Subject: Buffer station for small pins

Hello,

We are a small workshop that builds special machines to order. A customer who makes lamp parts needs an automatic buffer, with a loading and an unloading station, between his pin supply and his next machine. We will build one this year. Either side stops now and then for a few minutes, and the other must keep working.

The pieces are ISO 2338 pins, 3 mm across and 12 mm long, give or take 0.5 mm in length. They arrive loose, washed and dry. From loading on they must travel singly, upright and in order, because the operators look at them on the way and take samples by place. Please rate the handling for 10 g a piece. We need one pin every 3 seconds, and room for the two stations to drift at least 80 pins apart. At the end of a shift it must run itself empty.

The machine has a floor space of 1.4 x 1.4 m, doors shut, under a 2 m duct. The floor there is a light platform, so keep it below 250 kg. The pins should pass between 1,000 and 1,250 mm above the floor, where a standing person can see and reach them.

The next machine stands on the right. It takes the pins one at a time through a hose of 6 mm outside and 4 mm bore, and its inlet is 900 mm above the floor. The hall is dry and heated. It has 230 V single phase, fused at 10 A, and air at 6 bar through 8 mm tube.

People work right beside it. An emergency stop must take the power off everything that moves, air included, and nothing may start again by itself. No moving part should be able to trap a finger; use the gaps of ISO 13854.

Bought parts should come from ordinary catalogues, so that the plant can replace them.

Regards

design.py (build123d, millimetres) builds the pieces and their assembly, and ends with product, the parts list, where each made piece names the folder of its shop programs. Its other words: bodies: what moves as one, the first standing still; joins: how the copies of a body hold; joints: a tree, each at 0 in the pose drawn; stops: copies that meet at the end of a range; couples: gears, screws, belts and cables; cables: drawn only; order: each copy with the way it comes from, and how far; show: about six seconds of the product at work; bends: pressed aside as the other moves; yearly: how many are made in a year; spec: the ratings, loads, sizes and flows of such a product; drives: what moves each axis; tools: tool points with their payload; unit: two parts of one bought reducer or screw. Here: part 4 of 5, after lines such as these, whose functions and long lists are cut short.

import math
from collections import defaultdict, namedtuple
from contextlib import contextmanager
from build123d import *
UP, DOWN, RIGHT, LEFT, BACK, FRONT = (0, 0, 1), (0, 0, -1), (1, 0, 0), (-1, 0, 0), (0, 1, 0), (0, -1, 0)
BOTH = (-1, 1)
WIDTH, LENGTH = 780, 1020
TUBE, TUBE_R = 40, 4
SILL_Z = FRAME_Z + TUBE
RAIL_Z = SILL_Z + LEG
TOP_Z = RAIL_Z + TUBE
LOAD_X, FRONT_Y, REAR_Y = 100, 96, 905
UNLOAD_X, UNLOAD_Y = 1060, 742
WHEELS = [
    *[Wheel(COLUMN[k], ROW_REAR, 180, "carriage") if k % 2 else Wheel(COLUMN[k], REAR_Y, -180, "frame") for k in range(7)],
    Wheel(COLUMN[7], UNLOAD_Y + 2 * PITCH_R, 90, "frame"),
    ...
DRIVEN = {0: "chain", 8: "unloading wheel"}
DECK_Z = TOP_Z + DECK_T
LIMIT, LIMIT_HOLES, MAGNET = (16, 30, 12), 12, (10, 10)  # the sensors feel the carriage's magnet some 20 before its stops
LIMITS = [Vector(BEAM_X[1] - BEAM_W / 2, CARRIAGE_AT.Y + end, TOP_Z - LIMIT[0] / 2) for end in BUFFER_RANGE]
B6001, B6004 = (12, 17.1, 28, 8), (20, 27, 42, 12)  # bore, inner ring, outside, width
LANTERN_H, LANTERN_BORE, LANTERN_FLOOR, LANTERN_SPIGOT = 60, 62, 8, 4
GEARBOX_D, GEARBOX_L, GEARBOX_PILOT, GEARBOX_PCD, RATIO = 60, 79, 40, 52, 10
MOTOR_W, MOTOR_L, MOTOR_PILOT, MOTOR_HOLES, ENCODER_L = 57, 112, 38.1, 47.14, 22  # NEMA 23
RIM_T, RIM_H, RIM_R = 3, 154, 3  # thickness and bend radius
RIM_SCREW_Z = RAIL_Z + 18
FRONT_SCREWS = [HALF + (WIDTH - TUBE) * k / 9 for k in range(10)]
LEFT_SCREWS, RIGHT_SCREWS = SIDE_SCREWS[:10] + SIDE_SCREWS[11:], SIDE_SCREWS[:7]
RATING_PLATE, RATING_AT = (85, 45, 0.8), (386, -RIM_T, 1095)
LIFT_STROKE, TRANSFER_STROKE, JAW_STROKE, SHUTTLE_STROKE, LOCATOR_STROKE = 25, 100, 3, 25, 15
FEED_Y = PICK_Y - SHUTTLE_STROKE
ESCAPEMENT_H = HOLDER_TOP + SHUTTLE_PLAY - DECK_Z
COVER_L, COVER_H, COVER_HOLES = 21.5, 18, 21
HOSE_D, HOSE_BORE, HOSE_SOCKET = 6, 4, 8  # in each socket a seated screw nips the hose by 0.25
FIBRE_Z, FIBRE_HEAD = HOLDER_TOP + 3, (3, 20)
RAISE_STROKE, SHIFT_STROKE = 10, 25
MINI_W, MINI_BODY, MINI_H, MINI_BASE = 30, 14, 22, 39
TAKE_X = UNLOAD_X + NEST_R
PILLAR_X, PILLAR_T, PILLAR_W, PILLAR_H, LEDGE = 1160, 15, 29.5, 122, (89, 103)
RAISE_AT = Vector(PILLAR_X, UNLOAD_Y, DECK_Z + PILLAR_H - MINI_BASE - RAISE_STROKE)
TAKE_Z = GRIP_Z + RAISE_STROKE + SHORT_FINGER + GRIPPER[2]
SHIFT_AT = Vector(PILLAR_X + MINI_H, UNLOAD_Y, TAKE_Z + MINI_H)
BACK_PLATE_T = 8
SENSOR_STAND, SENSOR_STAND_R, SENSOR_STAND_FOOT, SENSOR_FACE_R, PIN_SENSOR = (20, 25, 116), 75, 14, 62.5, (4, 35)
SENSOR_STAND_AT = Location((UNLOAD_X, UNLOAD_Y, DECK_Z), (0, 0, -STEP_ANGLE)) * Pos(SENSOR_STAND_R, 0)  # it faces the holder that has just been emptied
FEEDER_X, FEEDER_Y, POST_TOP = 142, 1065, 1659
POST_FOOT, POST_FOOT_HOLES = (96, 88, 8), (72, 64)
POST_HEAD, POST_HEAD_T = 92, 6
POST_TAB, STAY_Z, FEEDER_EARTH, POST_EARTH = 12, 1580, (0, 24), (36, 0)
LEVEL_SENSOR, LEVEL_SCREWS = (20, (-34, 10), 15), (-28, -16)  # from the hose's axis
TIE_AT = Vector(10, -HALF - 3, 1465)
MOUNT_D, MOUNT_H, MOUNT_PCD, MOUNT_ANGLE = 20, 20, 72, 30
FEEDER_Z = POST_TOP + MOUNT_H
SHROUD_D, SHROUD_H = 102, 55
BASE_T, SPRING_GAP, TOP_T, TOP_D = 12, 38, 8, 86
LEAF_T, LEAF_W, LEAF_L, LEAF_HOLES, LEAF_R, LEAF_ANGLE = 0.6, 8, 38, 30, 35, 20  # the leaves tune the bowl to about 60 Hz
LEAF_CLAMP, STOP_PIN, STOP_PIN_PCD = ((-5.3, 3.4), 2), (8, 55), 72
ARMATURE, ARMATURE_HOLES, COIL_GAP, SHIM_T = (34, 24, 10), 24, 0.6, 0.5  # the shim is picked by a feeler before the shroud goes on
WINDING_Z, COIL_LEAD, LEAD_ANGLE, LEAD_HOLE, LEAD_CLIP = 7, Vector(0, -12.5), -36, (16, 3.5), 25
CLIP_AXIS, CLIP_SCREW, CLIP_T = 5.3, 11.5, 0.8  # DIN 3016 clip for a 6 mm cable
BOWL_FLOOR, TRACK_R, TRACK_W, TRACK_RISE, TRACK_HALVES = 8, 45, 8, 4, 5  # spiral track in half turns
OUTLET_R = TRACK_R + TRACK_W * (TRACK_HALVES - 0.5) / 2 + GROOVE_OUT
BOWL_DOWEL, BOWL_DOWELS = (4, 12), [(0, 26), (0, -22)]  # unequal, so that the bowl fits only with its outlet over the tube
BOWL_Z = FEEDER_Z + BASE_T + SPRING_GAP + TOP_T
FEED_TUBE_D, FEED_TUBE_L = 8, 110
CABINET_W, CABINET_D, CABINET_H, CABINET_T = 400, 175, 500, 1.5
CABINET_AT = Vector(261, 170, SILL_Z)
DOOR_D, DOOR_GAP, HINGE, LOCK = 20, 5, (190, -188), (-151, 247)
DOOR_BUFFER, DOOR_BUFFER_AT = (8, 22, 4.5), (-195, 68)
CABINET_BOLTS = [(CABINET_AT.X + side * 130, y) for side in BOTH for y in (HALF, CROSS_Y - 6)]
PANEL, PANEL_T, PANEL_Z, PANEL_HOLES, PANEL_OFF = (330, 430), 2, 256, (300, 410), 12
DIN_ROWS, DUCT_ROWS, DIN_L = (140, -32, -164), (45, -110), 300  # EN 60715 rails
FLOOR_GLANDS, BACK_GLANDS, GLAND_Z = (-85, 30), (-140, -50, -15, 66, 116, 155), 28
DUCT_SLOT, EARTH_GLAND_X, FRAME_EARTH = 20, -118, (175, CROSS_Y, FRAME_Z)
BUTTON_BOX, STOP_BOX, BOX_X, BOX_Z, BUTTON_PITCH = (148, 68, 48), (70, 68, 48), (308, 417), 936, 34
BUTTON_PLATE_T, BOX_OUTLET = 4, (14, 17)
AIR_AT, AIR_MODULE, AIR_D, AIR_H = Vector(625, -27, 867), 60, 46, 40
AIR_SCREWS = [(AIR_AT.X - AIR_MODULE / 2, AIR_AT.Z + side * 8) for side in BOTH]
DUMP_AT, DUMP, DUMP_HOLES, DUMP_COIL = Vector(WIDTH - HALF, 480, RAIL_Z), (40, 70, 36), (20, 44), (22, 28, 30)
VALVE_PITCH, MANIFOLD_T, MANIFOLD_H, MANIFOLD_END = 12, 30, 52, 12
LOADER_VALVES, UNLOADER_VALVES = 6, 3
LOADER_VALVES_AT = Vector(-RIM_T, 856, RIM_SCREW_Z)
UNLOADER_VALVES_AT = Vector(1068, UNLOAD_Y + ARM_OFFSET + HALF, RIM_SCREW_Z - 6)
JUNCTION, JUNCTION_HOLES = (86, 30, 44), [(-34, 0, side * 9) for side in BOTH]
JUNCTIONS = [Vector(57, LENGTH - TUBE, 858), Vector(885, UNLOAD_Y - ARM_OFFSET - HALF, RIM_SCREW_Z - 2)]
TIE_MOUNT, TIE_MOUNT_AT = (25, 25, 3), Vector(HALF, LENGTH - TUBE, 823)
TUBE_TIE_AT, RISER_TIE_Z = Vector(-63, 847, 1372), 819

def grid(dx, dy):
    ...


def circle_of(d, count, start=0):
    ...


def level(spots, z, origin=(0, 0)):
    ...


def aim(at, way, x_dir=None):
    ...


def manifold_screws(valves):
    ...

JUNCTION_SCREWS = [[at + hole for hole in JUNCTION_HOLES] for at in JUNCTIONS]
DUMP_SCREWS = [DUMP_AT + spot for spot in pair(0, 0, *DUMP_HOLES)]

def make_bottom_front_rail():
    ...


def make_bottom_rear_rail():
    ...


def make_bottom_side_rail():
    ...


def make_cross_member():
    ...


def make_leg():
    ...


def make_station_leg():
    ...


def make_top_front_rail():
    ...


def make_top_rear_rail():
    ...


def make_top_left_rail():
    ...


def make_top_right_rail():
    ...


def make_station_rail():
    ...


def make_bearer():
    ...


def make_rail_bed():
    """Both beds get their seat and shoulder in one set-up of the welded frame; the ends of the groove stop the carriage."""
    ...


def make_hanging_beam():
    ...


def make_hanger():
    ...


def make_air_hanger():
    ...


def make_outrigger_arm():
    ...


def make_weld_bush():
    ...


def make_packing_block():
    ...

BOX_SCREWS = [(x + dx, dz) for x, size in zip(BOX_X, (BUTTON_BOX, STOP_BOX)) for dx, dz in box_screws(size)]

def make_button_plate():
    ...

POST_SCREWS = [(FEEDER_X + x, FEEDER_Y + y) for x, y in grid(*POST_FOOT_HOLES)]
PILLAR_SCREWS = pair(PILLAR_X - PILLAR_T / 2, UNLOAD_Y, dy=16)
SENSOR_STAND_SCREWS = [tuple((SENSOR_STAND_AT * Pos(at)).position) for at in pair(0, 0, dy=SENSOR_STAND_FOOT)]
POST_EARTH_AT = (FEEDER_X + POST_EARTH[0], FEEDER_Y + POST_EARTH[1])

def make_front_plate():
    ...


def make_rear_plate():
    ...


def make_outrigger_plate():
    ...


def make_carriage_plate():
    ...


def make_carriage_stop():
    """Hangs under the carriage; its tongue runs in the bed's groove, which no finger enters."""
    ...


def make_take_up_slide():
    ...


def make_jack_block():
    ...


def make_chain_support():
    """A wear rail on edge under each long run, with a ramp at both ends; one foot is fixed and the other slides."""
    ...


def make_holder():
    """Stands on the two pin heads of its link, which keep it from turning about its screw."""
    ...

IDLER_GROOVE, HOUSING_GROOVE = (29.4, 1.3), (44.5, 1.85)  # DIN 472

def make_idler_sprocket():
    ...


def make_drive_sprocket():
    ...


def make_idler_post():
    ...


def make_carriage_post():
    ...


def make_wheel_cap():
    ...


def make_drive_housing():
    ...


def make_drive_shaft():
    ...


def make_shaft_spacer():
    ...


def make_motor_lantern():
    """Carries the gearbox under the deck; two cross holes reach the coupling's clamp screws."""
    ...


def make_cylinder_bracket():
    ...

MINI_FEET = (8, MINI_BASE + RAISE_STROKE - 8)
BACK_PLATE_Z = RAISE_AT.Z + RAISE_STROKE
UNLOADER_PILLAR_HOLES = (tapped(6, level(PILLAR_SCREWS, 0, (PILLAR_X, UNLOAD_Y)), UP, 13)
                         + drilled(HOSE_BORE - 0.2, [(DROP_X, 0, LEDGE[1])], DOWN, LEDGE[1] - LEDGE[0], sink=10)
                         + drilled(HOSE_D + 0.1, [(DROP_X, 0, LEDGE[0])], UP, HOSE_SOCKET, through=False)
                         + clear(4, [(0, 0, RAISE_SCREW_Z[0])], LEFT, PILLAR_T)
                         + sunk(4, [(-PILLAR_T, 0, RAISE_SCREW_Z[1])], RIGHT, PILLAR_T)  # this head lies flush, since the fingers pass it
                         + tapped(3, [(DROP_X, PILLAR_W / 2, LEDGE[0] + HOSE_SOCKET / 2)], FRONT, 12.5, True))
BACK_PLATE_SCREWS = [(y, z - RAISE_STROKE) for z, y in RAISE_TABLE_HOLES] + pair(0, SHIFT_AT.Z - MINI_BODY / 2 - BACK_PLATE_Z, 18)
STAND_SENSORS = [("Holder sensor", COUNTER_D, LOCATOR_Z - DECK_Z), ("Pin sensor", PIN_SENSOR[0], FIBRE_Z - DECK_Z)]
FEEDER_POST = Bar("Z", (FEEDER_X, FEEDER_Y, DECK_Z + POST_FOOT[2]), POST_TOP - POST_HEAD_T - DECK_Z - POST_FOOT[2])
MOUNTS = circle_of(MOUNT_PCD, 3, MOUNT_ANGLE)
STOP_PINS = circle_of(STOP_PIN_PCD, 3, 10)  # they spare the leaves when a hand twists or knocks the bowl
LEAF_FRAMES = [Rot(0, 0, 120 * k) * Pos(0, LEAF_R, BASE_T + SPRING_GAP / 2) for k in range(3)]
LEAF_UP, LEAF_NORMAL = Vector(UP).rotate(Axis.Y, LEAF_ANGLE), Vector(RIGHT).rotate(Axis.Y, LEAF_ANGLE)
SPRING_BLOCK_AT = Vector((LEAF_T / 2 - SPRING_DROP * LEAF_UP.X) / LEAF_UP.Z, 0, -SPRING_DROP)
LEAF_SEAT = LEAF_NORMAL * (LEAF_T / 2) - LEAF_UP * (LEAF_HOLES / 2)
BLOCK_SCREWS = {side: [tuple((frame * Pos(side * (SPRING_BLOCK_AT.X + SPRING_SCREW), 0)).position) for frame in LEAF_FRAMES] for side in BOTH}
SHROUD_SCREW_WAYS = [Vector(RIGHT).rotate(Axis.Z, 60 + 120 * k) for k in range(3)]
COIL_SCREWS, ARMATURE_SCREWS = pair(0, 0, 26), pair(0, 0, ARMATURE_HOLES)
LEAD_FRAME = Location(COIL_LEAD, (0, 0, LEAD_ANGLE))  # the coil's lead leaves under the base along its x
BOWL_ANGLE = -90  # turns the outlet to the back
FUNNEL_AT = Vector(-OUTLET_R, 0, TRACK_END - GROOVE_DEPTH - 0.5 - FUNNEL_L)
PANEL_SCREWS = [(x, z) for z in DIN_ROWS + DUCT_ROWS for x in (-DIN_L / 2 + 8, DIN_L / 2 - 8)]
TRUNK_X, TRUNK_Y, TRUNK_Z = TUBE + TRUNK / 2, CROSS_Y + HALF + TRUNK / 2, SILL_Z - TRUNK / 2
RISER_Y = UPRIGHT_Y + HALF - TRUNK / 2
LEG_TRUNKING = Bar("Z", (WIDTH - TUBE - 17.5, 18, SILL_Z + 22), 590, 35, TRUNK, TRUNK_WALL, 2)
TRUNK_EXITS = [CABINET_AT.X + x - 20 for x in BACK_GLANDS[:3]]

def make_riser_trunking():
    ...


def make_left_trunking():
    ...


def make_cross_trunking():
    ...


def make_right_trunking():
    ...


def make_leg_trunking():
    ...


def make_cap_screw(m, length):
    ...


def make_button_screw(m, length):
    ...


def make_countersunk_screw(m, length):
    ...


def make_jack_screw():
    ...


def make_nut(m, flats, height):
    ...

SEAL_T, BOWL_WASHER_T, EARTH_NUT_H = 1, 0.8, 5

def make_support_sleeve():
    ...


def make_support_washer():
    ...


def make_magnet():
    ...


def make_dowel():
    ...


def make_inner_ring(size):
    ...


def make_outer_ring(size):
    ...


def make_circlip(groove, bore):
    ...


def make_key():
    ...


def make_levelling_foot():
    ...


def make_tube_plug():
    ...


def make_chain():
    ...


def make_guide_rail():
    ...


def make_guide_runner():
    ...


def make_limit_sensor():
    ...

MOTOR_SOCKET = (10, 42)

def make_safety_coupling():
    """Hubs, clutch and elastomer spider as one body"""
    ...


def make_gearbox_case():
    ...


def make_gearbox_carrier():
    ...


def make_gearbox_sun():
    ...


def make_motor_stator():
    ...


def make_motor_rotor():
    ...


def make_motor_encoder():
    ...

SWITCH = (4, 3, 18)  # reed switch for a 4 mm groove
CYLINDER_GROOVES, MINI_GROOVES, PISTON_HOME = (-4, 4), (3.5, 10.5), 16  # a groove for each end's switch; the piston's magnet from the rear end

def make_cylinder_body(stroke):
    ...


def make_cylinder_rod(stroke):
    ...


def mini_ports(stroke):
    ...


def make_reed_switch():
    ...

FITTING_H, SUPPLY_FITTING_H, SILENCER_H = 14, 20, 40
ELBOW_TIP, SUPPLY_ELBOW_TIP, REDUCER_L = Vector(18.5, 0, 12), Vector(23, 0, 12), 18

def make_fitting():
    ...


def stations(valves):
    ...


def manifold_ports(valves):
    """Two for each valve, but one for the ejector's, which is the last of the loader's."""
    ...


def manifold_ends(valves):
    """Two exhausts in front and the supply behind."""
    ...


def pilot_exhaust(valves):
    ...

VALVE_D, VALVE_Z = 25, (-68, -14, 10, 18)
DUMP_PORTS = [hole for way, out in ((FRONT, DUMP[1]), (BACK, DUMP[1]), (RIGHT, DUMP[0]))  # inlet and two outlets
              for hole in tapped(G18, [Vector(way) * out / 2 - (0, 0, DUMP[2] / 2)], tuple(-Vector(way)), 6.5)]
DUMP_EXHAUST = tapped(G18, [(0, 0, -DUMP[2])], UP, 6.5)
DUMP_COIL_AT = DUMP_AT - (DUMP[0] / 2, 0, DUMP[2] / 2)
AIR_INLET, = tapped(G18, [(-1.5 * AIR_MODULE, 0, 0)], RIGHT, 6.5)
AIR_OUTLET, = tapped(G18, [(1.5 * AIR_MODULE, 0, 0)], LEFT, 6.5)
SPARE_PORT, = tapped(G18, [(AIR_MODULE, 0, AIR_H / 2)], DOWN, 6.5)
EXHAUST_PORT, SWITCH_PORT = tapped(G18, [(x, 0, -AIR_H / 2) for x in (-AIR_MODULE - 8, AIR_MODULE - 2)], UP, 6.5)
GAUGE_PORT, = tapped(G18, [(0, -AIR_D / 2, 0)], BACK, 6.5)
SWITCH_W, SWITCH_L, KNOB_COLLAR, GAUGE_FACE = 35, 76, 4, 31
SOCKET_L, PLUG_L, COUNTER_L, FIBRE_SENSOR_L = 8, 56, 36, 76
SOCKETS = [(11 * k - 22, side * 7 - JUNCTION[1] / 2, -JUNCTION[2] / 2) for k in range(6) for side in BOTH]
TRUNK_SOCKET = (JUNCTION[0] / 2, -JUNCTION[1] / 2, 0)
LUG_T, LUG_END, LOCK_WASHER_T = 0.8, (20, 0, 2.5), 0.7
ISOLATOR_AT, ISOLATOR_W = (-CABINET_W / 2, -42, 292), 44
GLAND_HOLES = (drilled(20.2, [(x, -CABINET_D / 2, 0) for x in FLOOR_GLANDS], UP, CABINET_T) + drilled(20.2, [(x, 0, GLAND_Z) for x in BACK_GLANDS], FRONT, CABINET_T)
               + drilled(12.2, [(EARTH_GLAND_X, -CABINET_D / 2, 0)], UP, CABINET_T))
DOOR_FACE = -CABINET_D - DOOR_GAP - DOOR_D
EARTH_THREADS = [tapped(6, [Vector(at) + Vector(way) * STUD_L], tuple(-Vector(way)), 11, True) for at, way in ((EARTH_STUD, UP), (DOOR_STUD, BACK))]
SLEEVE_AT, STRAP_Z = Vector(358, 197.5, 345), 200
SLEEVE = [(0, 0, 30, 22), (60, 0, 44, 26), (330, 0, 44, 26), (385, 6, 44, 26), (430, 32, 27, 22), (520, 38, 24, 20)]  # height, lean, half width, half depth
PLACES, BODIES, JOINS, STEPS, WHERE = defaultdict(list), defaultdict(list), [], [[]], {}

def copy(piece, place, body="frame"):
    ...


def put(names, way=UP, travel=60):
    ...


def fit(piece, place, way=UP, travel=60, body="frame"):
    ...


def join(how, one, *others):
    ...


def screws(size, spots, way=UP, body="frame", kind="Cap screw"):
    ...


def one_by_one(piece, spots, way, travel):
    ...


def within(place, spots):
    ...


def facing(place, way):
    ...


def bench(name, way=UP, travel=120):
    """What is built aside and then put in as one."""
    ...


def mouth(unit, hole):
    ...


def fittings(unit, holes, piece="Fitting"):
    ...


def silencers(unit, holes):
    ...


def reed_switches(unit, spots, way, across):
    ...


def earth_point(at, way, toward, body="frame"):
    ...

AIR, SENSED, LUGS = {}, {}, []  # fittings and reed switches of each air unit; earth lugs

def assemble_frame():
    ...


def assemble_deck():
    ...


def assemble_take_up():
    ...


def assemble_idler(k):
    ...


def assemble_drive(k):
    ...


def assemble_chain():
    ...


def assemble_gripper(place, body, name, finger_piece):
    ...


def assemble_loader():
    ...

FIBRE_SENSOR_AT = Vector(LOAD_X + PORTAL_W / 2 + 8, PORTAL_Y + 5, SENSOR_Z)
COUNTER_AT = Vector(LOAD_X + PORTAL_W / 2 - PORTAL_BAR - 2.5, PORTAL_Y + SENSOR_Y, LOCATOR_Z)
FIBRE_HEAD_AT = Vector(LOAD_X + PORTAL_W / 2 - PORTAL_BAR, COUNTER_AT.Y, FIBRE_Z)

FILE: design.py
def assemble_unloader():
    with bench("sensor stand"):
        fit("Sensor stand", SENSOR_STAND_AT)
        SENSED["unloading wheel"] = []
        for piece, d, z in STAND_SENSORS:
            SENSED["unloading wheel"].append(fit(piece, SENSOR_STAND_AT * aim((SENSOR_FACE_R - SENSOR_STAND_R, 0, z), RIGHT), facing(SENSOR_STAND_AT, RIGHT), 36))
            fit("Set screw", SENSOR_STAND_AT * aim((0, -d / 2 - 16, z), FRONT), facing(SENSOR_STAND_AT, FRONT), 25)
    screws("M6x25", level(SENSOR_STAND_SCREWS, TOP_Z), DOWN)
    with bench("unloader"):
        fit("Cap screw M3x12", mouth(fit("Unloader pillar", Pos(PILLAR_X, UNLOAD_Y, DECK_Z)), UNLOADER_PILLAR_HOLES[-1]), BACK, 15)
        rising, shifting, back = aim(RAISE_AT, RIGHT, UP), aim(SHIFT_AT, DOWN, LEFT), aim((SHIFT_AT.X, UNLOAD_Y, BACK_PLATE_Z), RIGHT, BACK)
        lift, _ = put([copy("Raise body", rising), copy("Raise table", rising, "extraction")], RIGHT)
        for z, kind in zip(MINI_FEET, ("Cap screw", "Countersunk screw")):
            screws("M4x20", [RAISE_AT + (-PILLAR_T, 0, z)], LEFT, kind=kind)
        fit("Back plate", back, RIGHT, body="extraction")
        slide, _ = put([copy("Shift body", shifting, "extraction"), copy("Shift table", shifting, "shift")])
        screws("M4x14", within(back, level(BACK_PLATE_SCREWS, BACK_PLATE_T)), RIGHT, "extraction")
        for name, unit, stroke in (("extraction", lift, RAISE_STROKE), ("shift", slide, SHIFT_STROKE)):
            AIR[name] = fittings(unit, mini_ports(stroke))
            SENSED[name] = reed_switches(unit, [(PISTON_HOME + end, SWITCH[1] - MINI_W / 2, z) for z, end in zip(MINI_GROOVES, (0, stroke))], FRONT, UP)
        assemble_gripper(Location((TAKE_X, UNLOAD_Y, TAKE_Z), (0, 0, 90)), "shift", "unloader", "Short finger")
    screws("M6x25", level(PILLAR_SCREWS, TOP_Z), DOWN)


FEEDER_AT = Location((FEEDER_X, FEEDER_Y, FEEDER_Z), (0, 0, -MOUNT_ANGLE))
FEED_TUBE_AT = Vector(FEEDER_X, FEEDER_Y + OUTLET_R, BOWL_Z - 1 - FEED_TUBE_L)


def assemble_feeder():
    def clamp_leaf(frame, body):
        seat, way = frame * aim(LEAF_SEAT - LEAF_NORMAL * LEAF_T, -LEAF_NORMAL, LEAF_UP), facing(frame, -LEAF_NORMAL)
        fit("Leaf clamp", seat, way, 5, body)
        screws("M3x8", within(seat, [(0, 0, LEAF_CLAMP[1])]), way, body, "Button screw")

    with bench("feeder post"):
        foot = fit("Post foot", Pos(FEEDER_X, FEEDER_Y, DECK_Z))
        post = fit("Feeder post", Pos(FEEDER_POST.at))
        head = fit("Post head", Pos(FEEDER_X, FEEDER_Y, POST_TOP - POST_HEAD_T))
        join("weld", post, foot, head, fit("Tube stay", Pos(FEEDER_X, FEEDER_Y, STAY_Z), BACK))
    STEPS[-1][-1]["from"] = list(BACK)
    screws("M8x20", level(POST_SCREWS, DECK_Z + POST_FOOT[2]))
    earth_point((*POST_EARTH_AT, DECK_Z + POST_FOOT[2]), UP, RIGHT)
    join("clamp", fit("Feed tube", Pos(FEED_TUBE_AT), UP, FEED_TUBE_L), fit("Reducer", Pos(FEED_TUBE_AT), DOWN, 20))
    screws("M3x10", [(FEEDER_X, FEED_TUBE_AT.Y + FEED_TUBE_D / 2 + 10, POST_TOP - POST_HEAD_T / 2)], BACK)  # its tip holds the tube 1 mm under the bowl
    ring_at = Pos(FEEDER_X, FEED_TUBE_AT.Y, STAY_Z + POST_HEAD_T)
    fit("Level sensor", ring_at, BACK)
    screws("M4x12", within(ring_at, [(0, y, -POST_HEAD_T) for y in LEVEL_SCREWS]), DOWN)
    with bench("feeder drive"):
        base = fit("Feeder base", FEEDER_AT)
        lower = [FEEDER_AT * frame for frame in LEAF_FRAMES]
        put([copy("Spring block", frame * Pos(SPRING_BLOCK_AT)) for frame in lower] + [copy("Feeder coil", FEEDER_AT * Pos(0, 0, BASE_T))])
        screws("M4x20", within(FEEDER_AT, level(BLOCK_SCREWS[1] + COIL_SCREWS, 0)), DOWN, kind="Countersunk screw")
        earth_point((FEEDER_AT * Pos(FEEDER_EARTH)).position, DOWN, facing(FEEDER_AT, FRONT))
        clip = FEEDER_AT * LEAD_FRAME * aim((LEAD_CLIP, 0, 0), DOWN, BACK)
        put([copy("Lead clip", clip), copy("Lead clip liner", clip * aim((0, -7, CLIP_AXIS), BACK))], DOWN)
        screws("M5x10", within(clip, [(CLIP_SCREW, 0, 2 * CLIP_T)]), DOWN)
        for frame in lower:
            upper = frame * Rot(0, 180, 0)
            fit("Leaf spring", frame * aim(LEAF_NORMAL * (-LEAF_T / 2), LEAF_NORMAL, LEAF_UP), facing(frame, -LEAF_NORMAL), 10)
            clamp_leaf(frame, "frame")
            fit("Spring block", upper * Pos(SPRING_BLOCK_AT), facing(upper, LEAF_NORMAL), 10, "bowl")
            clamp_leaf(upper, "bowl")
        join("press", base, *put([copy("Stop pin", FEEDER_AT * Pos(at)) for at in level(STOP_PINS, 0)]))
        with bench("feeder top", travel=40):
            under = FEEDER_AT * Pos(0, 0, BASE_T + SPRING_GAP)
            join("press", fit("Feeder top", under, body="bowl"), *put([copy("Bowl dowel", under * Pos(at), "bowl") for at in BOWL_DOWELS]))
            fit("Gap shim", under * Pos(0, 0, -SHIM_T), DOWN, body="bowl")
            fit("Armature", under * Pos(0, 0, -SHIM_T - ARMATURE[2]), DOWN, body="bowl")
            screws("M4x16", within(under, level(ARMATURE_SCREWS, TOP_T)), UP, "bowl", "Countersunk screw")
        screws("M4x16", within(FEEDER_AT, level(BLOCK_SCREWS[-1], BOWL_Z - FEEDER_Z)), UP, "bowl", "Countersunk screw")
        fit("Feeder shroud", FEEDER_AT * Pos(0, 0, 1), UP, 70)
        for way in SHROUD_SCREW_WAYS:
            screws("M3x6", within(FEEDER_AT, [way * (SHROUD_D / 2) + (0, 0, BASE_T / 2)]), facing(FEEDER_AT, way), kind="Button screw")
        put([copy("Rubber mount", FEEDER_AT * Pos(at)) for at in level(MOUNTS, -MOUNT_H)], DOWN, 20)
    screws("M6x12", within(FEEDER_AT, level(MOUNTS, -MOUNT_H - POST_HEAD_T)), DOWN)
    bowl = Location((FEEDER_X, FEEDER_Y, BOWL_Z), (0, 0, BOWL_ANGLE))
    join("glue", fit("Bowl", bowl, body="bowl"), fit("Outlet funnel", bowl * Pos(FUNNEL_AT), body="bowl"))
    fit("Bowl lock washer", Pos(FEEDER_X, FEEDER_Y, BOWL_Z + BOWL_FLOOR), body="bowl")
    screws("M8x25", [(FEEDER_X, FEEDER_Y, BOWL_Z + BOWL_FLOOR + BOWL_WASHER_T)], body="bowl")


DEVICES = {  # rail, place along it, width, height, depth, grams, finish
    "Breaker": (0, -131, 36, 85, 72, 230, "white plastic", "residual-current circuit breaker with overload trip, 2-pole, C10, 30 mA, 230 V 10 A"),
    "Contactor": (0, -90, 45, 80, 86, 350, "grey plastic", "contactor, 3-pole 12 A, coil 24 V DC, with mirror contact"),
    "Control supply": (0, -42, 40, 125, 121, 600, "aluminium", "power supply 230 V to 24 V 5 A 120 W"),
    "Motor supply": (0, 31, 86, 125, 136, 1500, "aluminium", "power supply 230 V to 48 V 10 A 480 W"),
    "Feeder controller": (0, 115, 70, 95, 90, 400, "blue plastic", "vibratory feeder controller 230 V 2 A, tuned from 40 to 140 Hz"),
    "Controller": (1, -63, 150, 90, 76, 550, "dark grey plastic", "programmable controller 24 V 8 W, 24 inputs, 16 outputs, 2 pulse axes"),
    "Safety relay": (1, 27, 23, 100, 112, 200, "yellow plastic", "two-channel safety relay 24 V 2 W, 4 contacts 6 A, with feedback loop"),
    "Loading driver": (1, 66, 34, 100, 82, 280, "black paint", "closed-loop stepper driver 48 V 5.6 A peak, with safe torque off"),
    "Unloading driver": (1, 116, 34, 100, 82, 280, "black paint", "closed-loop stepper driver 48 V 5.6 A peak, with safe torque off"),
    "Earth terminals": (2, -115, 36, 52, 48, 110, "green plastic", "earth terminal blocks 4 mm2, 6 double ways"),
    "Terminals": (2, 20, 225, 52, 48, 380, "grey plastic", "terminal blocks 2.5 mm2 24 A, 25 double ways, with 2 A fuses for sensors and valves"),
}
PANEL_AT = CABINET_AT + (0, -PANEL_OFF - PANEL_T, PANEL_Z)
PLUG_AT = Vector(520, 540, 18.4)
LOCK_AT = CABINET_AT + (LOCK[0], DOOR_FACE, LOCK[1])


def assemble_cabinet():
    with bench("cabinet", FRONT, 260):
        case = fit("Cabinet", Pos(CABINET_AT))
        for hole in GLAND_HOLES:
            gland, place = "Earth gland" if hole is GLAND_HOLES[-1] else "Gland", mouth(case, hole)
            fit(gland, place, facing(place, UP), 15)
            STEPS[-1].append({"put": [copy(gland + " nut", place * Pos(0, 0, -CABINET_T - 5))], "path": [list(facing(place, DOWN) * 15), [0, 0, 60], [0, 2 * DOOR_FACE, 0]]})
        earth_point(CABINET_AT + EARTH_THREADS[0][0].at, UP, BACK)
        join("glue", case, fit("Door buffer", aim(CABINET_AT + (DOOR_BUFFER_AT[0], -CABINET_D, DOOR_BUFFER_AT[1]), FRONT, RIGHT), FRONT))
        wall = aim(CABINET_AT + ISOLATOR_AT, LEFT, FRONT)
        put([copy("Isolator", wall), copy("Isolator knob", wall * Pos(0, 0, 4))], LEFT, 20)
        fit("Isolator contacts", wall * aim((0, 0, -CABINET_T), DOWN), RIGHT, 80)
    STEPS[-1][-1] = {"put": ["@cabinet"], "path": [[0, 0, 35], [30, 0, 0], [0, -260, 0]]}
    one_by_one("Sealing washer", level(CABINET_BOLTS, SILL_Z + CABINET_T), UP, 120)
    one_by_one("Cap screw M8x12", level(CABINET_BOLTS, SILL_Z + CABINET_T + SEAL_T), UP, 120)
    earth_point(Vector(FRAME_EARTH) - (0, 0, EARTH_NUT_H), DOWN, FRONT)
    with bench("control panel", FRONT, 260):
        fit("Mounting panel", aim(PANEL_AT + (0, PANEL_T, 0), FRONT, RIGHT))
        rails = put([copy("DIN rail", Pos(PANEL_AT + (0, 0, z))) for z in DIN_ROWS], FRONT)
        put([copy("Wiring duct", Pos(PANEL_AT + (0, 0, z))) for z in DUCT_ROWS], FRONT)
        screws("M4x8", [PANEL_AT + (x, -1 if z in DIN_ROWS else -2, z) for x, z in PANEL_SCREWS], FRONT, kind="Button screw")
        put([copy("Nut M4", aim(PANEL_AT + (x, PANEL_T, z), BACK)) for x, z in PANEL_SCREWS], BACK, 10)
        for name, (row, x, *_) in DEVICES.items():
            join("snap", fit(name, Pos(PANEL_AT + (x, 0, DIN_ROWS[row])), FRONT), rails[row])
    screws("M6x10", [PANEL_AT + (x, 0, z) for x, z in grid(*PANEL_HOLES)], FRONT)
    with bench("door", FRONT):
        door = fit("Cabinet door", Pos(CABINET_AT), body="door")
        earth_point(CABINET_AT + EARTH_THREADS[1][0].at, BACK, DOWN, "door")
        put([copy("Lock housing", aim(LOCK_AT, FRONT, RIGHT), "door"), copy("Lock cam", aim(LOCK_AT, FRONT, RIGHT), "lock")], FRONT)
    for z, way in ((4, DOWN), (CABINET_H - 4, UP)):
        join("press", door, fit("Hinge pin", aim(CABINET_AT + (*HINGE, z), way), way, 30, "door"))


def assemble_valves(piece, place, valves, size):
    parts = [copy(name, place * Pos(-MANIFOLD_T - VALVE_D / 2, y, z)) for y in stations(valves) for name, z in zip(VALVE_PARTS[valves], VALVE_Z)]
    manifold = put([copy(piece, place)] + parts, facing(place, LEFT))[0]
    screws(size, within(place, [(-MANIFOLD_T, y, 0) for y in manifold_screws(valves)]), facing(place, LEFT))
    AIR[piece] = fittings(manifold, manifold_ports(valves)) + fittings(manifold, manifold_ends(valves)[2:], "Supply fitting")
    fittings(manifold, pilot_exhaust(valves), "Pilot silencer")
    silencers(manifold, manifold_ends(valves)[:2])


VALVE_PARTS = {LOADER_VALVES: ("Valve coil", "Valve", "Valve cap"), UNLOADER_VALVES: ("Unloader valve coil", "Unloader valve", "Unloader valve cap")}


def assemble_outside():
    with bench("rim", travel=200):
        front = fit("Front rim", aim((0, 0, RAIL_Z), FRONT, RIGHT))
        join("weld", front, fit("Left rim", aim((-RIM_T, 0, RAIL_Z), RIGHT, BACK), BACK), fit("Right rim", Pos(WIDTH, 0, RAIL_Z), BACK))
    screws("M4x8", [(x, -RIM_T, RIM_SCREW_Z) for x in FRONT_SCREWS], FRONT, kind="Button screw")
    screws("M4x8", [(-RIM_T, y, RIM_SCREW_Z) for y in LEFT_SCREWS], LEFT, kind="Button screw")
    screws("M4x8", [(WIDTH + RIM_T, y, RIM_SCREW_Z) for y in RIGHT_SCREWS], RIGHT, kind="Button screw")
    join("glue", fit("Rating plate", aim(RATING_AT, FRONT, RIGHT), FRONT), front)
    buttons, stop = [aim((x, TUBE_R, BOX_Z), FRONT, RIGHT) for x in BOX_X]
    seats = [buttons * Pos(k * BUTTON_PITCH, -2, BUTTON_BOX[2]) for k in (-1, 0, 1)]
    caps = [copy(name, seat * Pos(0, 0, 3)) for name, seat in zip(("Start button", "Stop button", "Run-out button"), seats)]
    put([copy("Button box", buttons)] + [copy("Button bezel", seat) for seat in seats] + caps, FRONT)
    put([copy("Stop box", stop), copy("Stop mushroom", stop * Pos(0, -2, STOP_BOX[2]))], FRONT)
    screws("M4x12", [(x, TUBE_R + BUTTON_PLATE_T, BOX_Z + z) for x, z in BOX_SCREWS], BACK)
    air = Pos(AIR_AT)
    dial = air * aim(GAUGE_PORT.at, FRONT, RIGHT)
    parts = {"Service unit": air, "Shut-off knob": air * Location((-AIR_MODULE, 0, AIR_H / 2 + KNOB_COLLAR), (0, 0, -25)), "Regulator knob": air * Pos(0, 0, AIR_H / 2),
             "Filter bowl": air * Pos(0, 0, -54), "Regulator front": dial}
    unit = put([copy(*part) for part in parts.items()] + [copy("Service unit front", air * aim((side * AIR_MODULE, -AIR_D / 2, 0), FRONT, RIGHT)) for side in BOTH], FRONT)[0]
    screws("M4x50", [(x, AIR_AT.Y - AIR_D / 2 + 6, z) for x, z in AIR_SCREWS], FRONT)
    fittings(unit, [AIR_INLET], "Supply fitting")
    fittings(unit, [SPARE_PORT], "Port plug")
    fit("Supply elbow", air * aim(AIR_OUTLET.at, RIGHT, UP), RIGHT, 8)
    fittings(unit, [SWITCH_PORT], "Pressure switch")
    silencers(unit, [EXHAUST_PORT])
    face = dial * Pos(0, 0, GAUGE_FACE)
    put([copy("Gauge", dial), copy("Gauge bezel", face), copy("Gauge dial", face), copy("Gauge hand", face * Location((0, 0, 1), (0, 0, 225)))], FRONT)
    with bench("dump valve", DOWN):
        dump, _ = put([copy("Dump valve", Pos(DUMP_AT)), copy("Dump valve coil", aim(DUMP_COIL_AT, LEFT, UP))])
        AIR["supply"] = fittings(dump, DUMP_PORTS, "Supply fitting")
        silencers(dump, DUMP_EXHAUST)
    screws("M4x40", level(DUMP_SCREWS, RAIL_Z - DUMP[2]), DOWN)
    assemble_valves("Loader manifold", Pos(LOADER_VALVES_AT), LOADER_VALVES, "M4x40")
    assemble_valves("Unloader manifold", Location(UNLOADER_VALVES_AT, (0, 0, -90)), UNLOADER_VALVES, "M4x35")
    for at, spots in zip(JUNCTIONS, JUNCTION_SCREWS):
        fit("Junction box", Pos(at), DOWN, 150)
        screws("M4x35", [spot - (0, JUNCTION[1], 0) for spot in spots], FRONT)
    fit("Tie mount", aim(TIE_MOUNT_AT, FRONT, RIGHT), LEFT)
    screws("M4x8", [TIE_MOUNT_AT - (0, TIE_MOUNT[2], 0)], FRONT, kind="Button screw")
    STEPS[-1] += [{"put": [copy(piece, Pos(at))], "in_place": "tied"} for piece, at in (("Tube tie", TUBE_TIE_AT), ("Riser tie", (TRUNK_X, RISER_Y, RISER_TIE_Z)))]
    sleeve, strap = copy("Foil sleeve", Pos(SLEEVE_AT)), copy("Sleeve strap", Pos(SLEEVE_AT + (0, 0, STRAP_Z)))
    tie = copy("Cable tie", Pos(FEEDER_X, FEEDER_Y, TIE_AT.Z))
    STEPS[-1] += [{"put": [sleeve], "in_place": "wound"}, {"put": [strap], "in_place": "tied"}, {"put": [tie], "in_place": "tied"}]
    join("tie", tie, "Feeder post-1")
    join("tie", strap, sleeve)  # closed by hook and loop
    join("glue", strap, "Cabinet-1")
    fit("Mains plug", aim(PLUG_AT, BACK, RIGHT), BACK)


assemble_frame()
assemble_deck()
TAKE_UP_CLAMPS = assemble_take_up()
SPROCKETS = [assemble_drive(k) if k in DRIVEN else assemble_idler(k) for k in range(len(WHEELS))]
assemble_chain()
assemble_loader()
assemble_unloader()
assemble_feeder()
assemble_cabinet()
assemble_outside()


# ---- Tubes and cables

CABLES = []
TUBING, SUPPLY_TUBING, HOSE = (4, "#b4bcc4 plastic"), (8, "#1c78d0 plastic"), (HOSE_D, "#d8dcd4 plastic")
SENSOR_LEAD = (3.2, "black plastic")
VALVE_LEAD, CONTROL_LEAD, TRUNK_LEAD = [(d, "#9c9ca8 plastic") for d in (3.2, 4.5, 7)]
MOTOR_LEAD, FEEDER_LEAD, FIBRE, MAINS_CORD = (5.5, "#9c9ca8 plastic"), (6, "#dce4e8 plastic"), (2.2, "black plastic"), (8, "black rubber")
MAINS_PAIR, DC_PAIR = [(2.8, "brown plastic"), (2.8, "blue plastic")], [(2.8, "red plastic"), (2.8, "black plastic")]
SIGNALS, EARTH = [(4, "grey plastic")], (3.6, "#8cb820 plastic")
DECK_LANE, TOP_LANE = 1056, 670
LANES = [(0, 0), (3.2, 0), (-3.2, 0), (1.6, 2.8), (-1.6, 2.8), (0, -3.2)]


def run(*corners, body="frame", bend=200):
    """From corner to corner, each rounded as widely as its two straights allow."""
    points = [Vector(corner) for corner in corners]
    ways = [(b - a).normalized() for a, b in zip(points, points[1:])]
    room = [(b - a).length / (2 if 0 < k < len(ways) - 1 else 1) for k, (a, b) in enumerate(zip(points, points[1:]))]
    marks = [(points[0], ways[0])]
    for k, corner in enumerate(points[1:-1]):
        reach = min(room[k], room[k + 1], bend * math.tan(math.radians(ways[k].get_angle(ways[k + 1]) / 2)))
        marks += [(corner - ways[k] * reach, ways[k]), (corner + ways[k + 1] * reach, ways[k + 1])]
    marks.append((points[-1], ways[-1]))
    kept = [mark for mark, after in zip(marks, marks[1:]) if (mark[0] - after[0]).length > 0.5] + marks[-1:]
    return [[body, [round(v, 2) for v in at], [round(v, 4) for v in way]] for at, way in kept]


def lay(kind, *runs):
    """Between two runs the cable hangs free, as slack for the joints."""
    CABLES.append({"d": kind[0], "finish": kind[1], "through": sum(runs, [])})


def tip(name, out=0, height=FITTING_H):
    return (WHERE[name][1] * Pos(0, 0, height + out)).position


def into(name, height=FITTING_H):
    return run(tip(name, 2, height), tip(name, 0, height), body=WHERE[name][0])[-1:]


def at_height(point, z):
    return Vector(*tuple(point)[:2], z)


def lay_air():
    def lines(manifold, valve, user, rise):
        return [(k, [tip(port), at_height(tip(port), rise)], end) for k, (port, end) in enumerate(zip(AIR[manifold][2 * valve:-1], AIR[user]))]

    for k, start, end in lines("Loader manifold", 0, "escapement", 1110):
        x, low = 48 - 5 * k, at_height(tip(end), DECK_LANE)
        beside = [(x, 815, DECK_LANE), (x + 22, 775, DECK_LANE), (x + 22, low.Y, DECK_LANE)]
        lay(TUBING, run(*start, (start[0].X, 955, 1175), (x, 965, 1175), (x, 965, DECK_LANE), *beside, low, tip(end), bend=25))
    for k, start, end in lines("Loader manifold", 1, "loader", 1100):
        turn = tip(end, 14 + 5 * k)
        lay(TUBING, run(*start, (-40 - 5 * k, 880, 1240), (0, 985, 1335), (turn.X, 985, 1335), (turn.X, 1005, 1320), bend=30),
            run(turn + (0, 18, 0), turn, tip(end), body="transfer"))
    (_, first, front), (_, second, rear) = lines("Loader manifold", 2, "transfer", 1100)
    near, far = [[TUBE_TIE_AT + (0, side * 2, z) for z in (-60, 0, 3, 28)] for side in BOTH]
    lay(TUBING, run(*first, *near[:2]), run(*near[2:], (-30, 845, 1420)), into(front))
    lay(TUBING, run(*second, *far[:2]), run(*far[2:], (-15, 900, 1405)), run(tip(rear, 25) + (0, 0, 25), tip(rear, 25), tip(rear), body="insertion"))
    for k, start, end in lines("Loader manifold", 3, "insertion", 1100):
        lay(TUBING, run(*start, (-52 - 5 * k, 870, 1310), (-42 - 5 * k, 890, 1405 + 5 * k), tip(end, 55 + 5 * k), tip(end)))
    for k, start, end in lines("Loader manifold", 4, "locator", 1110):
        lay(TUBING, run(*start, (start[0].X, 945, 1170), tip(end, 37) + (0, 0, 50), tip(end, 37), tip(end)))
    (_, start, end), = lines("Loader manifold", 5, "ejector", 1100)
    lay(TUBING, run(*start, (-32, 890, 1210), (-20, 905, 1300), tip(end, 30), tip(end)))
    vacuum, (pocket,) = AIR["ejector"][1], within(PLACES["Elbow"][0], [ELBOW_TIP])
    lay(TUBING, run(tip(vacuum), tip(vacuum, 12), (25, 915, 1344), (-25, 915, 1338), (-20, 925, 1285), (15, 950, 1240), (44, 950, 1160), (44, 880, 1160),
                    at_height(pocket, 1160), pocket))
    for k, start, end in lines("Unloader manifold", 0, "extraction", 1190):
        lay(TUBING, run(*start, (1100, 780, 1228 + 5 * k), at_height(tip(end, 28 - 6 * k), 1215), tip(end, 28 - 6 * k), tip(end)))
    for valve, user in ((1, "unloader"), (2, "shift")):
        for _, start, end in lines("Unloader manifold", valve, user, 1040):
            lay(TUBING, run(*start, start[1] + (55, 0, 50), start[1] + (55, 0, 80)), into(end))
    inlet, behind, beside, loader, unloader = [[tip(name, out, SUPPLY_FITTING_H) for out in (0, 40)] for name in AIR["supply"] + [AIR["Loader manifold"][-1], AIR["Unloader manifold"][-1]]]
    elbow, = within(PLACES["Supply elbow"][0], [SUPPLY_ELBOW_TIP])
    lay(SUPPLY_TUBING, run(elbow, elbow + (0, 0, 12), (693, 8, 960), (703, 300, 952), *inlet[::-1], bend=60))
    lay(SUPPLY_TUBING, run(*behind, (703, 700, 950), (703, 958, 950), (120, 964, 905), at_height(loader[1], 905), *loader[::-1], bend=60))
    lay(SUPPLY_TUBING, run(*beside, (830, 560, 952), (830, 780, 940), (900, 920, 900), (unloader[1].X, 920, unloader[1].Z), *unloader[::-1]))
    cover = Vector(LOAD_X, FEED_Y, DECK_Z + ESCAPEMENT_H + COVER_H)
    fall = [(175, 1095, 1510), (172, 1040, 1458), (112, 905, 1342), (LOAD_X, 802, 1262), (LOAD_X, 802, 1208)]  # nowhere flatter than 35 degrees, so that every pin slides
    lay(HOSE, run(FEED_TUBE_AT - (0, 0, 2), at_height(FEED_TUBE_AT, STAY_Z - 26), *fall, cover + (0, 0, 24), cover - (0, 0, HOSE_SOCKET), bend=50))
    outlet = Vector(TAKE_X + SHIFT_STROKE, UNLOAD_Y, DECK_Z + LEDGE[0])
    lay(HOSE, run(outlet + (0, 0, HOSE_SOCKET), at_height(outlet, RAIL_Z - 20)))  # it goes on to the next machine


def terminal(device, way, side, lane=0):
    """Over the way-th slot of the ducts from the device's left edge; side 1 is on top."""
    row, x, width, height, *_ = DEVICES[device]
    slot = DUCT_SLOT * (math.ceil((x - width / 2) / DUCT_SLOT - 0.5) + 0.5 + way)
    return PANEL_AT + (slot, -16 - 3.3 * lane, DIN_ROWS[row] + side * height / 2)


def to_terminals(gland, way, lane=(0, 0)):
    """In by a back gland and up to the terminal row."""
    at, end = CABINET_AT + (BACK_GLANDS[gland] + lane[0], 0, GLAND_Z + lane[1]), terminal("Terminals", way, -1, 2) + (*lane, 0)
    return [at + (0, 70, 0), (at.X, end.Y, at.Z), *[end - (0, 0, 16)] * (abs(at.X - end.X) > 30), end]


def down_the_riser(gland, way, place, lane=(0, 0)):
    a, b = place[0] + lane[0], place[1] + lane[1]
    x, z, out = TRUNK_X + a, TRUNK_Z - b, TRUNK_EXITS[gland] + lane[0]
    return [*[(x, RISER_Y + b, height) for height in (945, RISER_TIE_Z, z)], (x, TRUNK_Y + a, z), (out, TRUNK_Y + a, z), (out, CABINET_AT.Y + 70, z), *to_terminals(gland, way, lane)]


def down_the_sleeve(dx, dy):
    height, lean, *_ = SLEEVE[-1]
    return [SLEEVE_AT + (lean + dx, dy, height + 80), SLEEVE_AT + (dx, dy, -20)]

def lay_signals():
    sockets = [[at + socket - (0, 0, SOCKET_L) for socket in SOCKETS] for at in JUNCTIONS]

    def plug(box, sag=40):
        socket = sockets[box].pop()
        return [socket - (0, 0, sag), socket]

    def behind(z):
        x = 238 - 3.2 * len(sockets[0])
        return [(x, LENGTH + 10, z), (x, LENGTH + 10, 780), *plug(0)]

    def reed(name, out):
        return [tip(name, 0, SWITCH[1]), tip(name, out, SWITCH[1])]

    for name in SENSED["escapement"]:
        start, aside = reed(name, 11), LOAD_X + 30
        lay(SENSOR_LEAD, run(*start, (aside, start[1].Y, start[1].Z), (aside, start[1].Y, DECK_LANE), (aside, 840, DECK_LANE), (154, 885, DECK_LANE), (154, 1000, DECK_LANE),
                             *behind(DECK_LANE), bend=11))
    for name in SENSED["locator"] + SENSED["insertion"]:
        lay(SENSOR_LEAD, run(*reed(name, 35), *behind(tip(name).Z), bend=30))
    for name in SENSED["transfer"]:
        start = reed(name, 12)
        lay(SENSOR_LEAD, run(*start, (start[1].X, 995, start[1].Z), body="insertion"), run(*behind(1220), bend=30))
    for start in (COUNTER_AT + (COUNTER_L, 0, 0), FIBRE_SENSOR_AT + (5.5, 0, -20)):
        lay(SENSOR_LEAD, run(start, start + (15, 0, 0), *behind(start.Z), bend=30))
    start, eye = FIBRE_SENSOR_AT - (0, 0, FIBRE_SENSOR_L), FIBRE_HEAD_AT + (FIBRE_HEAD[1], 0, 0)
    lay(FIBRE, run(start, start - (0, 0, 14), start + (8, 20, -14), at_height(start + (8, 20, 0), eye.Z), (start.X + 8, eye.Y, eye.Z), eye, bend=8))
    for at in LIMITS:
        start = at - (LIMIT[2] / 2, 0, LIMIT[0] / 2)
        lay(SENSOR_LEAD, run(start, at_height(start, 925), (690, 630, 925), *plug(1), bend=15))
    for name, length in zip(SENSED["unloading wheel"], (COUNTER_L, PIN_SENSOR[1])):
        start = [tip(name, out, length) for out in (0, 20)]
        lay(SENSOR_LEAD, run(*start, at_height(start[1], 920), *plug(1), bend=15))
    start = PLACES["Level sensor"][0].position + (-LEVEL_SENSOR[0] / 2, LEVEL_SCREWS[0], LEVEL_SENSOR[2] - 3)
    drop = start - (11, 0, 0)
    lay(SENSOR_LEAD, run(start, drop, at_height(drop, DECK_LANE), (205, drop.Y, DECK_LANE), *behind(DECK_LANE), bend=14))
    for name in SENSED["extraction"]:
        start = reed(name, 43)
        lay(SENSOR_LEAD, run(*start, at_height(start[1], 930), (950, 800, 930), *plug(1), bend=30))
    for k, name in enumerate(SENSED["shift"]):
        lay(SENSOR_LEAD, run(*plug(1)[::-1], (1150 - 4 * k, 670, 930), (1150 - 4 * k, 670, 1100), bend=30), into(name, SWITCH[1]))
    for place in PLACES["Unloader valve coil"]:
        lay(VALVE_LEAD, run(place.position, place.position - (0, 0, 30), *plug(1, 70), bend=25))
    for lane, place in zip(LANES, PLACES["Valve coil"]):
        sag = 770 + 5 * lane[0] + 3 * lane[1]
        lay(VALVE_LEAD, run(place.position, at_height(place.position, sag + 20), (20, 760, sag), (80, 725, sag), (80, 710, 880)),
            run((80, 707, 900), (80, 700, 945), *down_the_riser(0, 1, (0, 3), lane), bend=12))
    trunks = [at + TRUNK_SOCKET + (SOCKET_L, 0, 0) for at in JUNCTIONS]
    lay(TRUNK_LEAD, run(trunks[0], trunks[0] + (44, 0, 0), (152, 800, 850), (120, 720, 945), *down_the_riser(1, 2, (-2, 0)), bend=22))
    lay(TRUNK_LEAD, run(trunks[1], trunks[1] + (40, 0, 0), (976, 600, 920), *down_the_sleeve(12, 0), (416, 240, 265), *to_terminals(5, 11), bend=30))
    coil = within(FEEDER_AT * LEAD_FRAME, [(0, 0, BASE_T + WINDING_Z), (0, 0, -CLIP_AXIS), (66, 0, -CLIP_AXIS)])
    tie = TIE_AT + (FEEDER_X, FEEDER_Y, 0)
    lay(FEEDER_LEAD, run(*coil, (162, 1004, 1615), bend=18),
        run((161, 1013, 1580), tie + (0, 0, 25), tie - (0, 0, 25), (157, 1040, 1370), (175, 1040, 1290), (245, 1036, 1100), (245, 1036, 945), (245, 900, 945), (150, 785, 945), bend=50),
        run((140, 773, 945), *down_the_riser(2, 4, (0, -2), (1.8, 0)), bend=19))
    for gland, k, driver in zip((3, 4), DRIVEN, ("Loading driver", "Unloading driver")):
        row, x, _, height, depth, *_ = DEVICES[driver]
        for side in BOTH:  # windings and encoder
            start = Vector(WHEELS[k].x + side * MOTOR_SOCKET[0], WHEELS[k].y - MOTOR_SOCKET[1], TOP_Z - LANTERN_H - GEARBOX_L - MOTOR_L - ENCODER_L / 2)
            sag = [(960, 600, 915), (700, 420, 925)] if k else [(150, 800, 660), (290, 790, 640), (370, 740, 720), (410, 620, 920)]
            at, end = CABINET_AT + (BACK_GLANDS[gland] + 3 * side, 0, GLAND_Z), PANEL_AT + (x + 3 * side, 12 - depth, DIN_ROWS[row] + 7.5 - height / 2)
            lay(MOTOR_LEAD, run(start, start - (0, 50, 0), *[Vector(p) + (0, 0, 4 * side) for p in sag], *down_the_sleeve(2 if k else -8, 4 * side), at + (0, 70, 50), at + (0, 70, 0),
                                (at.X, end.Y - 25, at.Z), end - (0, 25, 0), end, bend=45))
    floor, end = CABINET_AT + (FLOOR_GLANDS[1], -CABINET_D / 2, 0), terminal("Terminals", 6, -1, 4)
    hole = Vector(0, TUBE_R - BOX_OUTLET[1], BOX_Z + BOX_OUTLET[0])
    switch = tip("Pressure switch-1", 0, SWITCH_L / 4) + (0, SWITCH_W / 2, 0)
    starts = [[hole + (x, 0, dz), hole + (480, 0, dz), hole + (545, 0, 12 + dz), (560, 70, 958 + dz), (715, 70, 920 + dz)] for x, dz in ((BOX_X[0] + BUTTON_BOX[0] / 2 - 3, 2.4), (BOX_X[1] + STOP_BOX[0] / 2 - 3, -2.4))]
    dump = DUMP_COIL_AT - (DUMP_COIL[2] / 2, DUMP_COIL[1] / 2, 0)
    starts += [[switch, switch + (0, 18, 0)], [dump, dump - (0, 30, 0), (725, 380, 930), (725, 60, 900)]]
    for start, lane in zip(starts, circle_of(6.5, 4)):  # buttons, emergency stop, pressure switch and dump valve
        foot = Vector(LEG_TRUNKING.at)
        way = [at_height(foot, 835), at_height(foot, SILL_Z + 5), (690, 58, SILL_Z + 5), (655, 120, 143), (630, 160, 143), (440, 160, 143), at_height(floor, 130), floor + (0, 0, 20), end - (0, 0, 18), end]
        lay(CONTROL_LEAD, run(*start, *[Vector(p) + lane for p in way], bend=15))


def lay_cabinet():
    def through_duct(row, *ends):
        return [at_height(end, PANEL_AT.Z + DUCT_ROWS[row]) for end in ends]

    def jumper(cores, duct, lane, one, other):
        for k, core in enumerate(cores):
            a, b = [terminal(device, way, 1 if DEVICES[device][0] > duct else -1, lane + k) for device, way in (one, other)]
            lay(core, run(a, *through_duct(duct, a, b) * (a.X != b.X), b, bend=3.2 * core[0]))

    def down_the_side(cores, lane, one, other):
        for k, core in enumerate(cores):
            a, b = terminal(*one, -1, lane + k), terminal(*other, 1, lane + k)
            lay(core, run(a, *through_duct(0, a, (428, a.Y)), *through_duct(1, (428, a.Y), b), b, bend=11))

    def over_the_top(lane, one, other):
        for k, core in enumerate(MAINS_PAIR):
            a, b = terminal(*one, 1, lane + k), terminal(*other, 1, lane + k)
            lay(core, run(a, at_height(a, TOP_LANE), at_height(b, TOP_LANE), b, bend=10))

    floor, end = CABINET_AT + (FLOOR_GLANDS[0], -CABINET_D / 2, 0), terminal("Terminals", 0, -1, 4) + (5, 0, 0)
    lay(MAINS_CORD, run(PLUG_AT, PLUG_AT - (0, 120, 0), (floor.X, 200, 5), at_height(floor, 60), floor + (0, 0, 24), end - (0, 0, 18), end, bend=25))
    for k, core in enumerate(MAINS_PAIR):
        a, b, contacts = terminal("Terminals", 0, 1, k), terminal("Breaker", 0, -1, k), CABINET_AT + ISOLATOR_AT + (16, 10 - 20 * k, 0)
        lay(core, run(a, *through_duct(1, a, contacts), contacts - (0, 0, ISOLATOR_W / 2), bend=9))
        lay(core, run(contacts + (0, 0, ISOLATOR_W / 2), at_height(contacts, TOP_LANE), at_height(b, TOP_LANE), terminal("Breaker", 0, 1, k), bend=10))
    down_the_side(MAINS_PAIR, 0, ("Feeder controller", 2), ("Terminals", 4))
    down_the_side(DC_PAIR, 4, ("Control supply", 1), ("Terminals", 8))
    for lane, device in enumerate(("Control supply", "Motor supply", "Feeder controller"), 1):
        down_the_side([EARTH], lane, (device, 0), ("Earth terminals", 0))
    jumper(MAINS_PAIR, 0, 0, ("Breaker", 0), ("Contactor", 0))
    jumper(MAINS_PAIR, 0, 2, ("Breaker", 0), ("Control supply", 0))
    over_the_top(0, ("Contactor", 0), ("Motor supply", 0))
    over_the_top(2, ("Contactor", 0), ("Feeder controller", 1))
    jumper(DC_PAIR, 0, 0, ("Motor supply", 2), ("Loading driver", 1))
    jumper(DC_PAIR, 0, 2, ("Motor supply", 2), ("Unloading driver", 0))
    jumper(DC_PAIR, 0, 5, ("Control supply", 0), ("Controller", 1))
    jumper(DC_PAIR, 0, 7, ("Control supply", 0), ("Safety relay", 0))
    jumper(DC_PAIR, 0, 9, ("Safety relay", 0), ("Contactor", 1))
    jumper(SIGNALS, 0, 12.7, ("Safety relay", 0), ("Contactor", 1))  # mirror contact
    jumper(SIGNALS, 1, 5, ("Safety relay", 0), ("Loading driver", 1))  # safe torque off
    jumper(SIGNALS, 1, 11, ("Safety relay", 0), ("Unloading driver", 0))
    jumper(SIGNALS, 1, 1, ("Safety relay", 0), ("Controller", 6))  # the relay's state
    jumper(SIGNALS, 0, 11.5, ("Controller", 6), ("Feeder controller", 1))
    jumper(SIGNALS, 1, 3, ("Controller", 3), ("Terminals", 1))
    jumper(SIGNALS, 1, 3, ("Controller", 5), ("Terminals", 3))
    jumper(SIGNALS, 1, 3, ("Safety relay", 0), ("Terminals", 6))
    jumper(SIGNALS, 1, 7, ("Controller", 6), ("Loading driver", 1))
    jumper(SIGNALS, 1, 9, ("Controller", 6), ("Unloading driver", 0))
    post, feeder, case, frame, door = [within(WHERE[lug][1], [LUG_END, Vector(LUG_END) + (25, 0, 0)]) for lug in LUGS]
    a, b, c, d, *cores = [terminal("Earth terminals", way, -1, lane) for way, lane in ((0, 5), (1, 5), (0, 3), (0, 1), (1, 1), (1, 3))]
    for core, cable in zip(cores, (end, terminal("Terminals", 4, -1, 2))):  # earth cores of the mains cord and of the feeder's lead
        lay(EARTH, run(core, core - (0, 0, 14), cable - (0, 0, 14), cable))
    floor = CABINET_AT + (EARTH_GLAND_X, -CABINET_D / 2, 0)
    lay(EARTH, run(*frame, at_height(floor, frame[0].Z), floor + (0, 0, 24), c - (0, 0, 18), c, bend=15))
    lay(EARTH, run(*case, a - (0, 0, 25), a))
    lay(EARTH, run(*door, body="door"), run((405, 40, 225), (380, 55, 250), (b.X, 40, 240), b - (0, 0, 30), b, bend=20))
    lay(EARTH, run(feeder[0], *within(FEEDER_AT * LEAD_FRAME, [(0, 0, feeder[0].Z - FEEDER_Z), (LEAD_CLIP - 8, 0, -CLIP_AXIS)])))
    lay(EARTH, run(*post, (251, 1036, 1030), (251, 1036, 945), (251, 898, 945), (146, 771, 945), *down_the_riser(2, 4, (0, -2), (-3.1, 0))[:-1], d - (0, 0, 20), d, bend=15))


lay_air()
lay_signals()
lay_cabinet()


def copies(name, piece):
    return [place * piece for place in PLACES[name]]


if __name__ == "__main__":
    assembly = Compound(children=[
        *copies("Bottom front rail", make_bottom_front_rail()),  # Bottom front rail
        *copies("Bottom side rail", make_bottom_side_rail()),  # Bottom side rail
        *copies("Bottom rear rail", make_bottom_rear_rail()),  # Bottom rear rail
        *copies("Cross member", make_cross_member()),  # Cross member
        *copies("Weld bush", make_weld_bush()),  # Weld bush
        *copies("Earth nut", make_nut(6, 10, EARTH_NUT_H)),  # Earth nut
        *copies("Weld nut", make_nut(12, 19, 10)),  # Weld nut
        *copies("Leg", make_leg()),  # Leg
        *copies("Station leg", make_station_leg()),  # Station leg
        *copies("Station rail", make_station_rail()),  # Station rail
        *copies("Top front rail", make_top_front_rail()),  # Top front rail
        *copies("Top right rail", make_top_right_rail()),  # Top right rail
        *copies("Top rear rail", make_top_rear_rail()),  # Top rear rail
        *copies("Top left rail", make_top_left_rail()),  # Top left rail
        *copies("Bearer", make_bearer()),  # Bearer
        *copies("Rail bed", make_rail_bed()),  # Rail bed
        *copies("Hanger", make_hanger()),  # Hanger
        *copies("Hanging beam", make_hanging_beam()),  # Hanging beam
        *copies("Air hanger", make_air_hanger()),  # Air hanger
        *copies("Outrigger arm", make_outrigger_arm()),  # Outrigger arm
        *copies("Button plate", make_button_plate()),  # Button plate
        *copies("Tube plug", make_tube_plug()),  # Tube plug
        *copies("Thin nut M12", make_nut(12, 18, 6)),  # Thin nut M12
        *copies("Levelling foot", make_levelling_foot()),  # Levelling foot
        *copies("Packing block", make_packing_block()),  # Packing block
        *copies("Left trunking", make_left_trunking()),  # Left trunking
        *copies("Right trunking", make_right_trunking()),  # Right trunking
        *copies("Cross trunking", make_cross_trunking()),  # Cross trunking
        *copies("Riser trunking", make_riser_trunking()),  # Riser trunking
        *copies("Leg trunking", make_leg_trunking()),  # Leg trunking
        *copies("Guide rail", make_guide_rail()),  # Guide rail
        *copies("Cap screw M3x10", make_cap_screw(3, 10)),  # Cap screw M3x10
        *copies("Guide runner", make_guide_runner()),  # Guide runner
        *copies("Carriage plate", make_carriage_plate()),  # Carriage plate
        *copies("Magnet", make_magnet()),  # Magnet
        *copies("Carriage post", make_carriage_post()),  # Carriage post
        *copies("Cap screw M8x20", make_cap_screw(8, 20)),  # Cap screw M8x20
        *copies("Front plate", make_front_plate()),  # Front plate
        *copies("Countersunk screw M8x25", make_countersunk_screw(8, 25)),  # Countersunk screw M8x25
        *copies("Rear plate", make_rear_plate()),  # Rear plate
        *copies("Dowel", make_dowel()),  # Dowel
        *copies("Outrigger plate", make_outrigger_plate()),  # Outrigger plate
        *copies("Cap screw M8x25", make_cap_screw(8, 25)),  # Cap screw M8x25
        *copies("Carriage stop", make_carriage_stop()),  # Carriage stop
        *copies("Cap screw M6x20", make_cap_screw(6, 20)),  # Cap screw M6x20
        *copies("Limit sensor", make_limit_sensor()),  # Limit sensor
        *copies("Cap screw M3x16", make_cap_screw(3, 16)),  # Cap screw M3x16
        *copies("Cap screw M4x20", make_cap_screw(4, 20)),  # Cap screw M4x20
        *copies("Chain support", make_chain_support()),  # Chain support
        *copies("Support sleeve", make_support_sleeve()),  # Support sleeve
        *copies("Support washer", make_support_washer()),  # Support washer
        *copies("Cap screw M6x25", make_cap_screw(6, 25)),  # Cap screw M6x25
        *copies("Idler post", make_idler_post()),  # Idler post
        *copies("Take-up slide", make_take_up_slide()),  # Take-up slide
        *copies("Cap screw M6x30", make_cap_screw(6, 30)),  # Cap screw M6x30
        *copies("Jack block", make_jack_block()),  # Jack block
        *copies("Jack screw", make_jack_screw()),  # Jack screw
        *copies("Nut M6", make_nut(6, 10, 5.2)),  # Nut M6
        *copies("Thin nut M6", make_nut(6, 10, 3)),  # Thin nut M6
        *copies("Drive housing", make_drive_housing()),  # Drive housing
        *copies("Drive bearing outer", make_outer_ring(B6004)),  # Drive bearing outer
        *copies("Drive bearing inner", make_inner_ring(B6004)),  # Drive bearing inner
        *copies("Shaft spacer", make_shaft_spacer()),  # Shaft spacer
        *copies("Drive circlip", make_circlip(HOUSING_GROOVE, 36.3)),  # Drive circlip
        *copies("Drive shaft", make_drive_shaft()),  # Drive shaft
        *copies("Key", make_key()),  # Key
        *copies("Drive sprocket", make_drive_sprocket()),  # Drive sprocket
        *copies("Wheel cap", make_wheel_cap()),  # Wheel cap
        *copies("Countersunk screw M6x16", make_countersunk_screw(6, 16)),  # Countersunk screw M6x16
        *copies("Safety coupling", make_safety_coupling()),  # Safety coupling
        *copies("Gearbox case", make_gearbox_case()),  # Gearbox case
        *copies("Gearbox carrier", make_gearbox_carrier()),  # Gearbox carrier
        *copies("Gearbox sun", make_gearbox_sun()),  # Gearbox sun
        *copies("Motor lantern", make_motor_lantern()),  # Motor lantern
        *copies("Cap screw M5x16", make_cap_screw(5, 16)),  # Cap screw M5x16
        *copies("Motor stator", make_motor_stator()),  # Motor stator
        *copies("Motor rotor", make_motor_rotor()),  # Motor rotor
        *copies("Motor encoder", make_motor_encoder()),  # Motor encoder
        *copies("Cap screw M4x12", make_cap_screw(4, 12)),  # Cap screw M4x12
        *copies("Cap screw M6x90", make_cap_screw(6, 90)),  # Cap screw M6x90
        *copies("Idler sprocket", make_idler_sprocket()),  # Idler sprocket
        *copies("Idler bearing outer", make_outer_ring(B6001)),  # Idler bearing outer
        *copies("Idler bearing inner", make_inner_ring(B6001)),  # Idler bearing inner
        *copies("Idler circlip", make_circlip(IDLER_GROOVE, 23.6)),  # Idler circlip
        *copies("Chain", make_chain()),  # Chain
        *copies("Holder", make_holder()),  # Holder
        *copies("Holder screw", make_button_screw(4, 8)),  # Holder screw
        *copies("Cylinder bracket", make_cylinder_bracket()),  # Cylinder bracket
        *copies("Escapement cylinder", make_cylinder_body(SHUTTLE_STROKE)),  # Escapement cylinder
        *copies("Escapement rod", make_cylinder_rod(SHUTTLE_STROKE)),  # Escapement rod
        *copies("Fitting", make_fitting()),  # Fitting
        *copies("Reed switch", make_reed_switch()),  # Reed switch
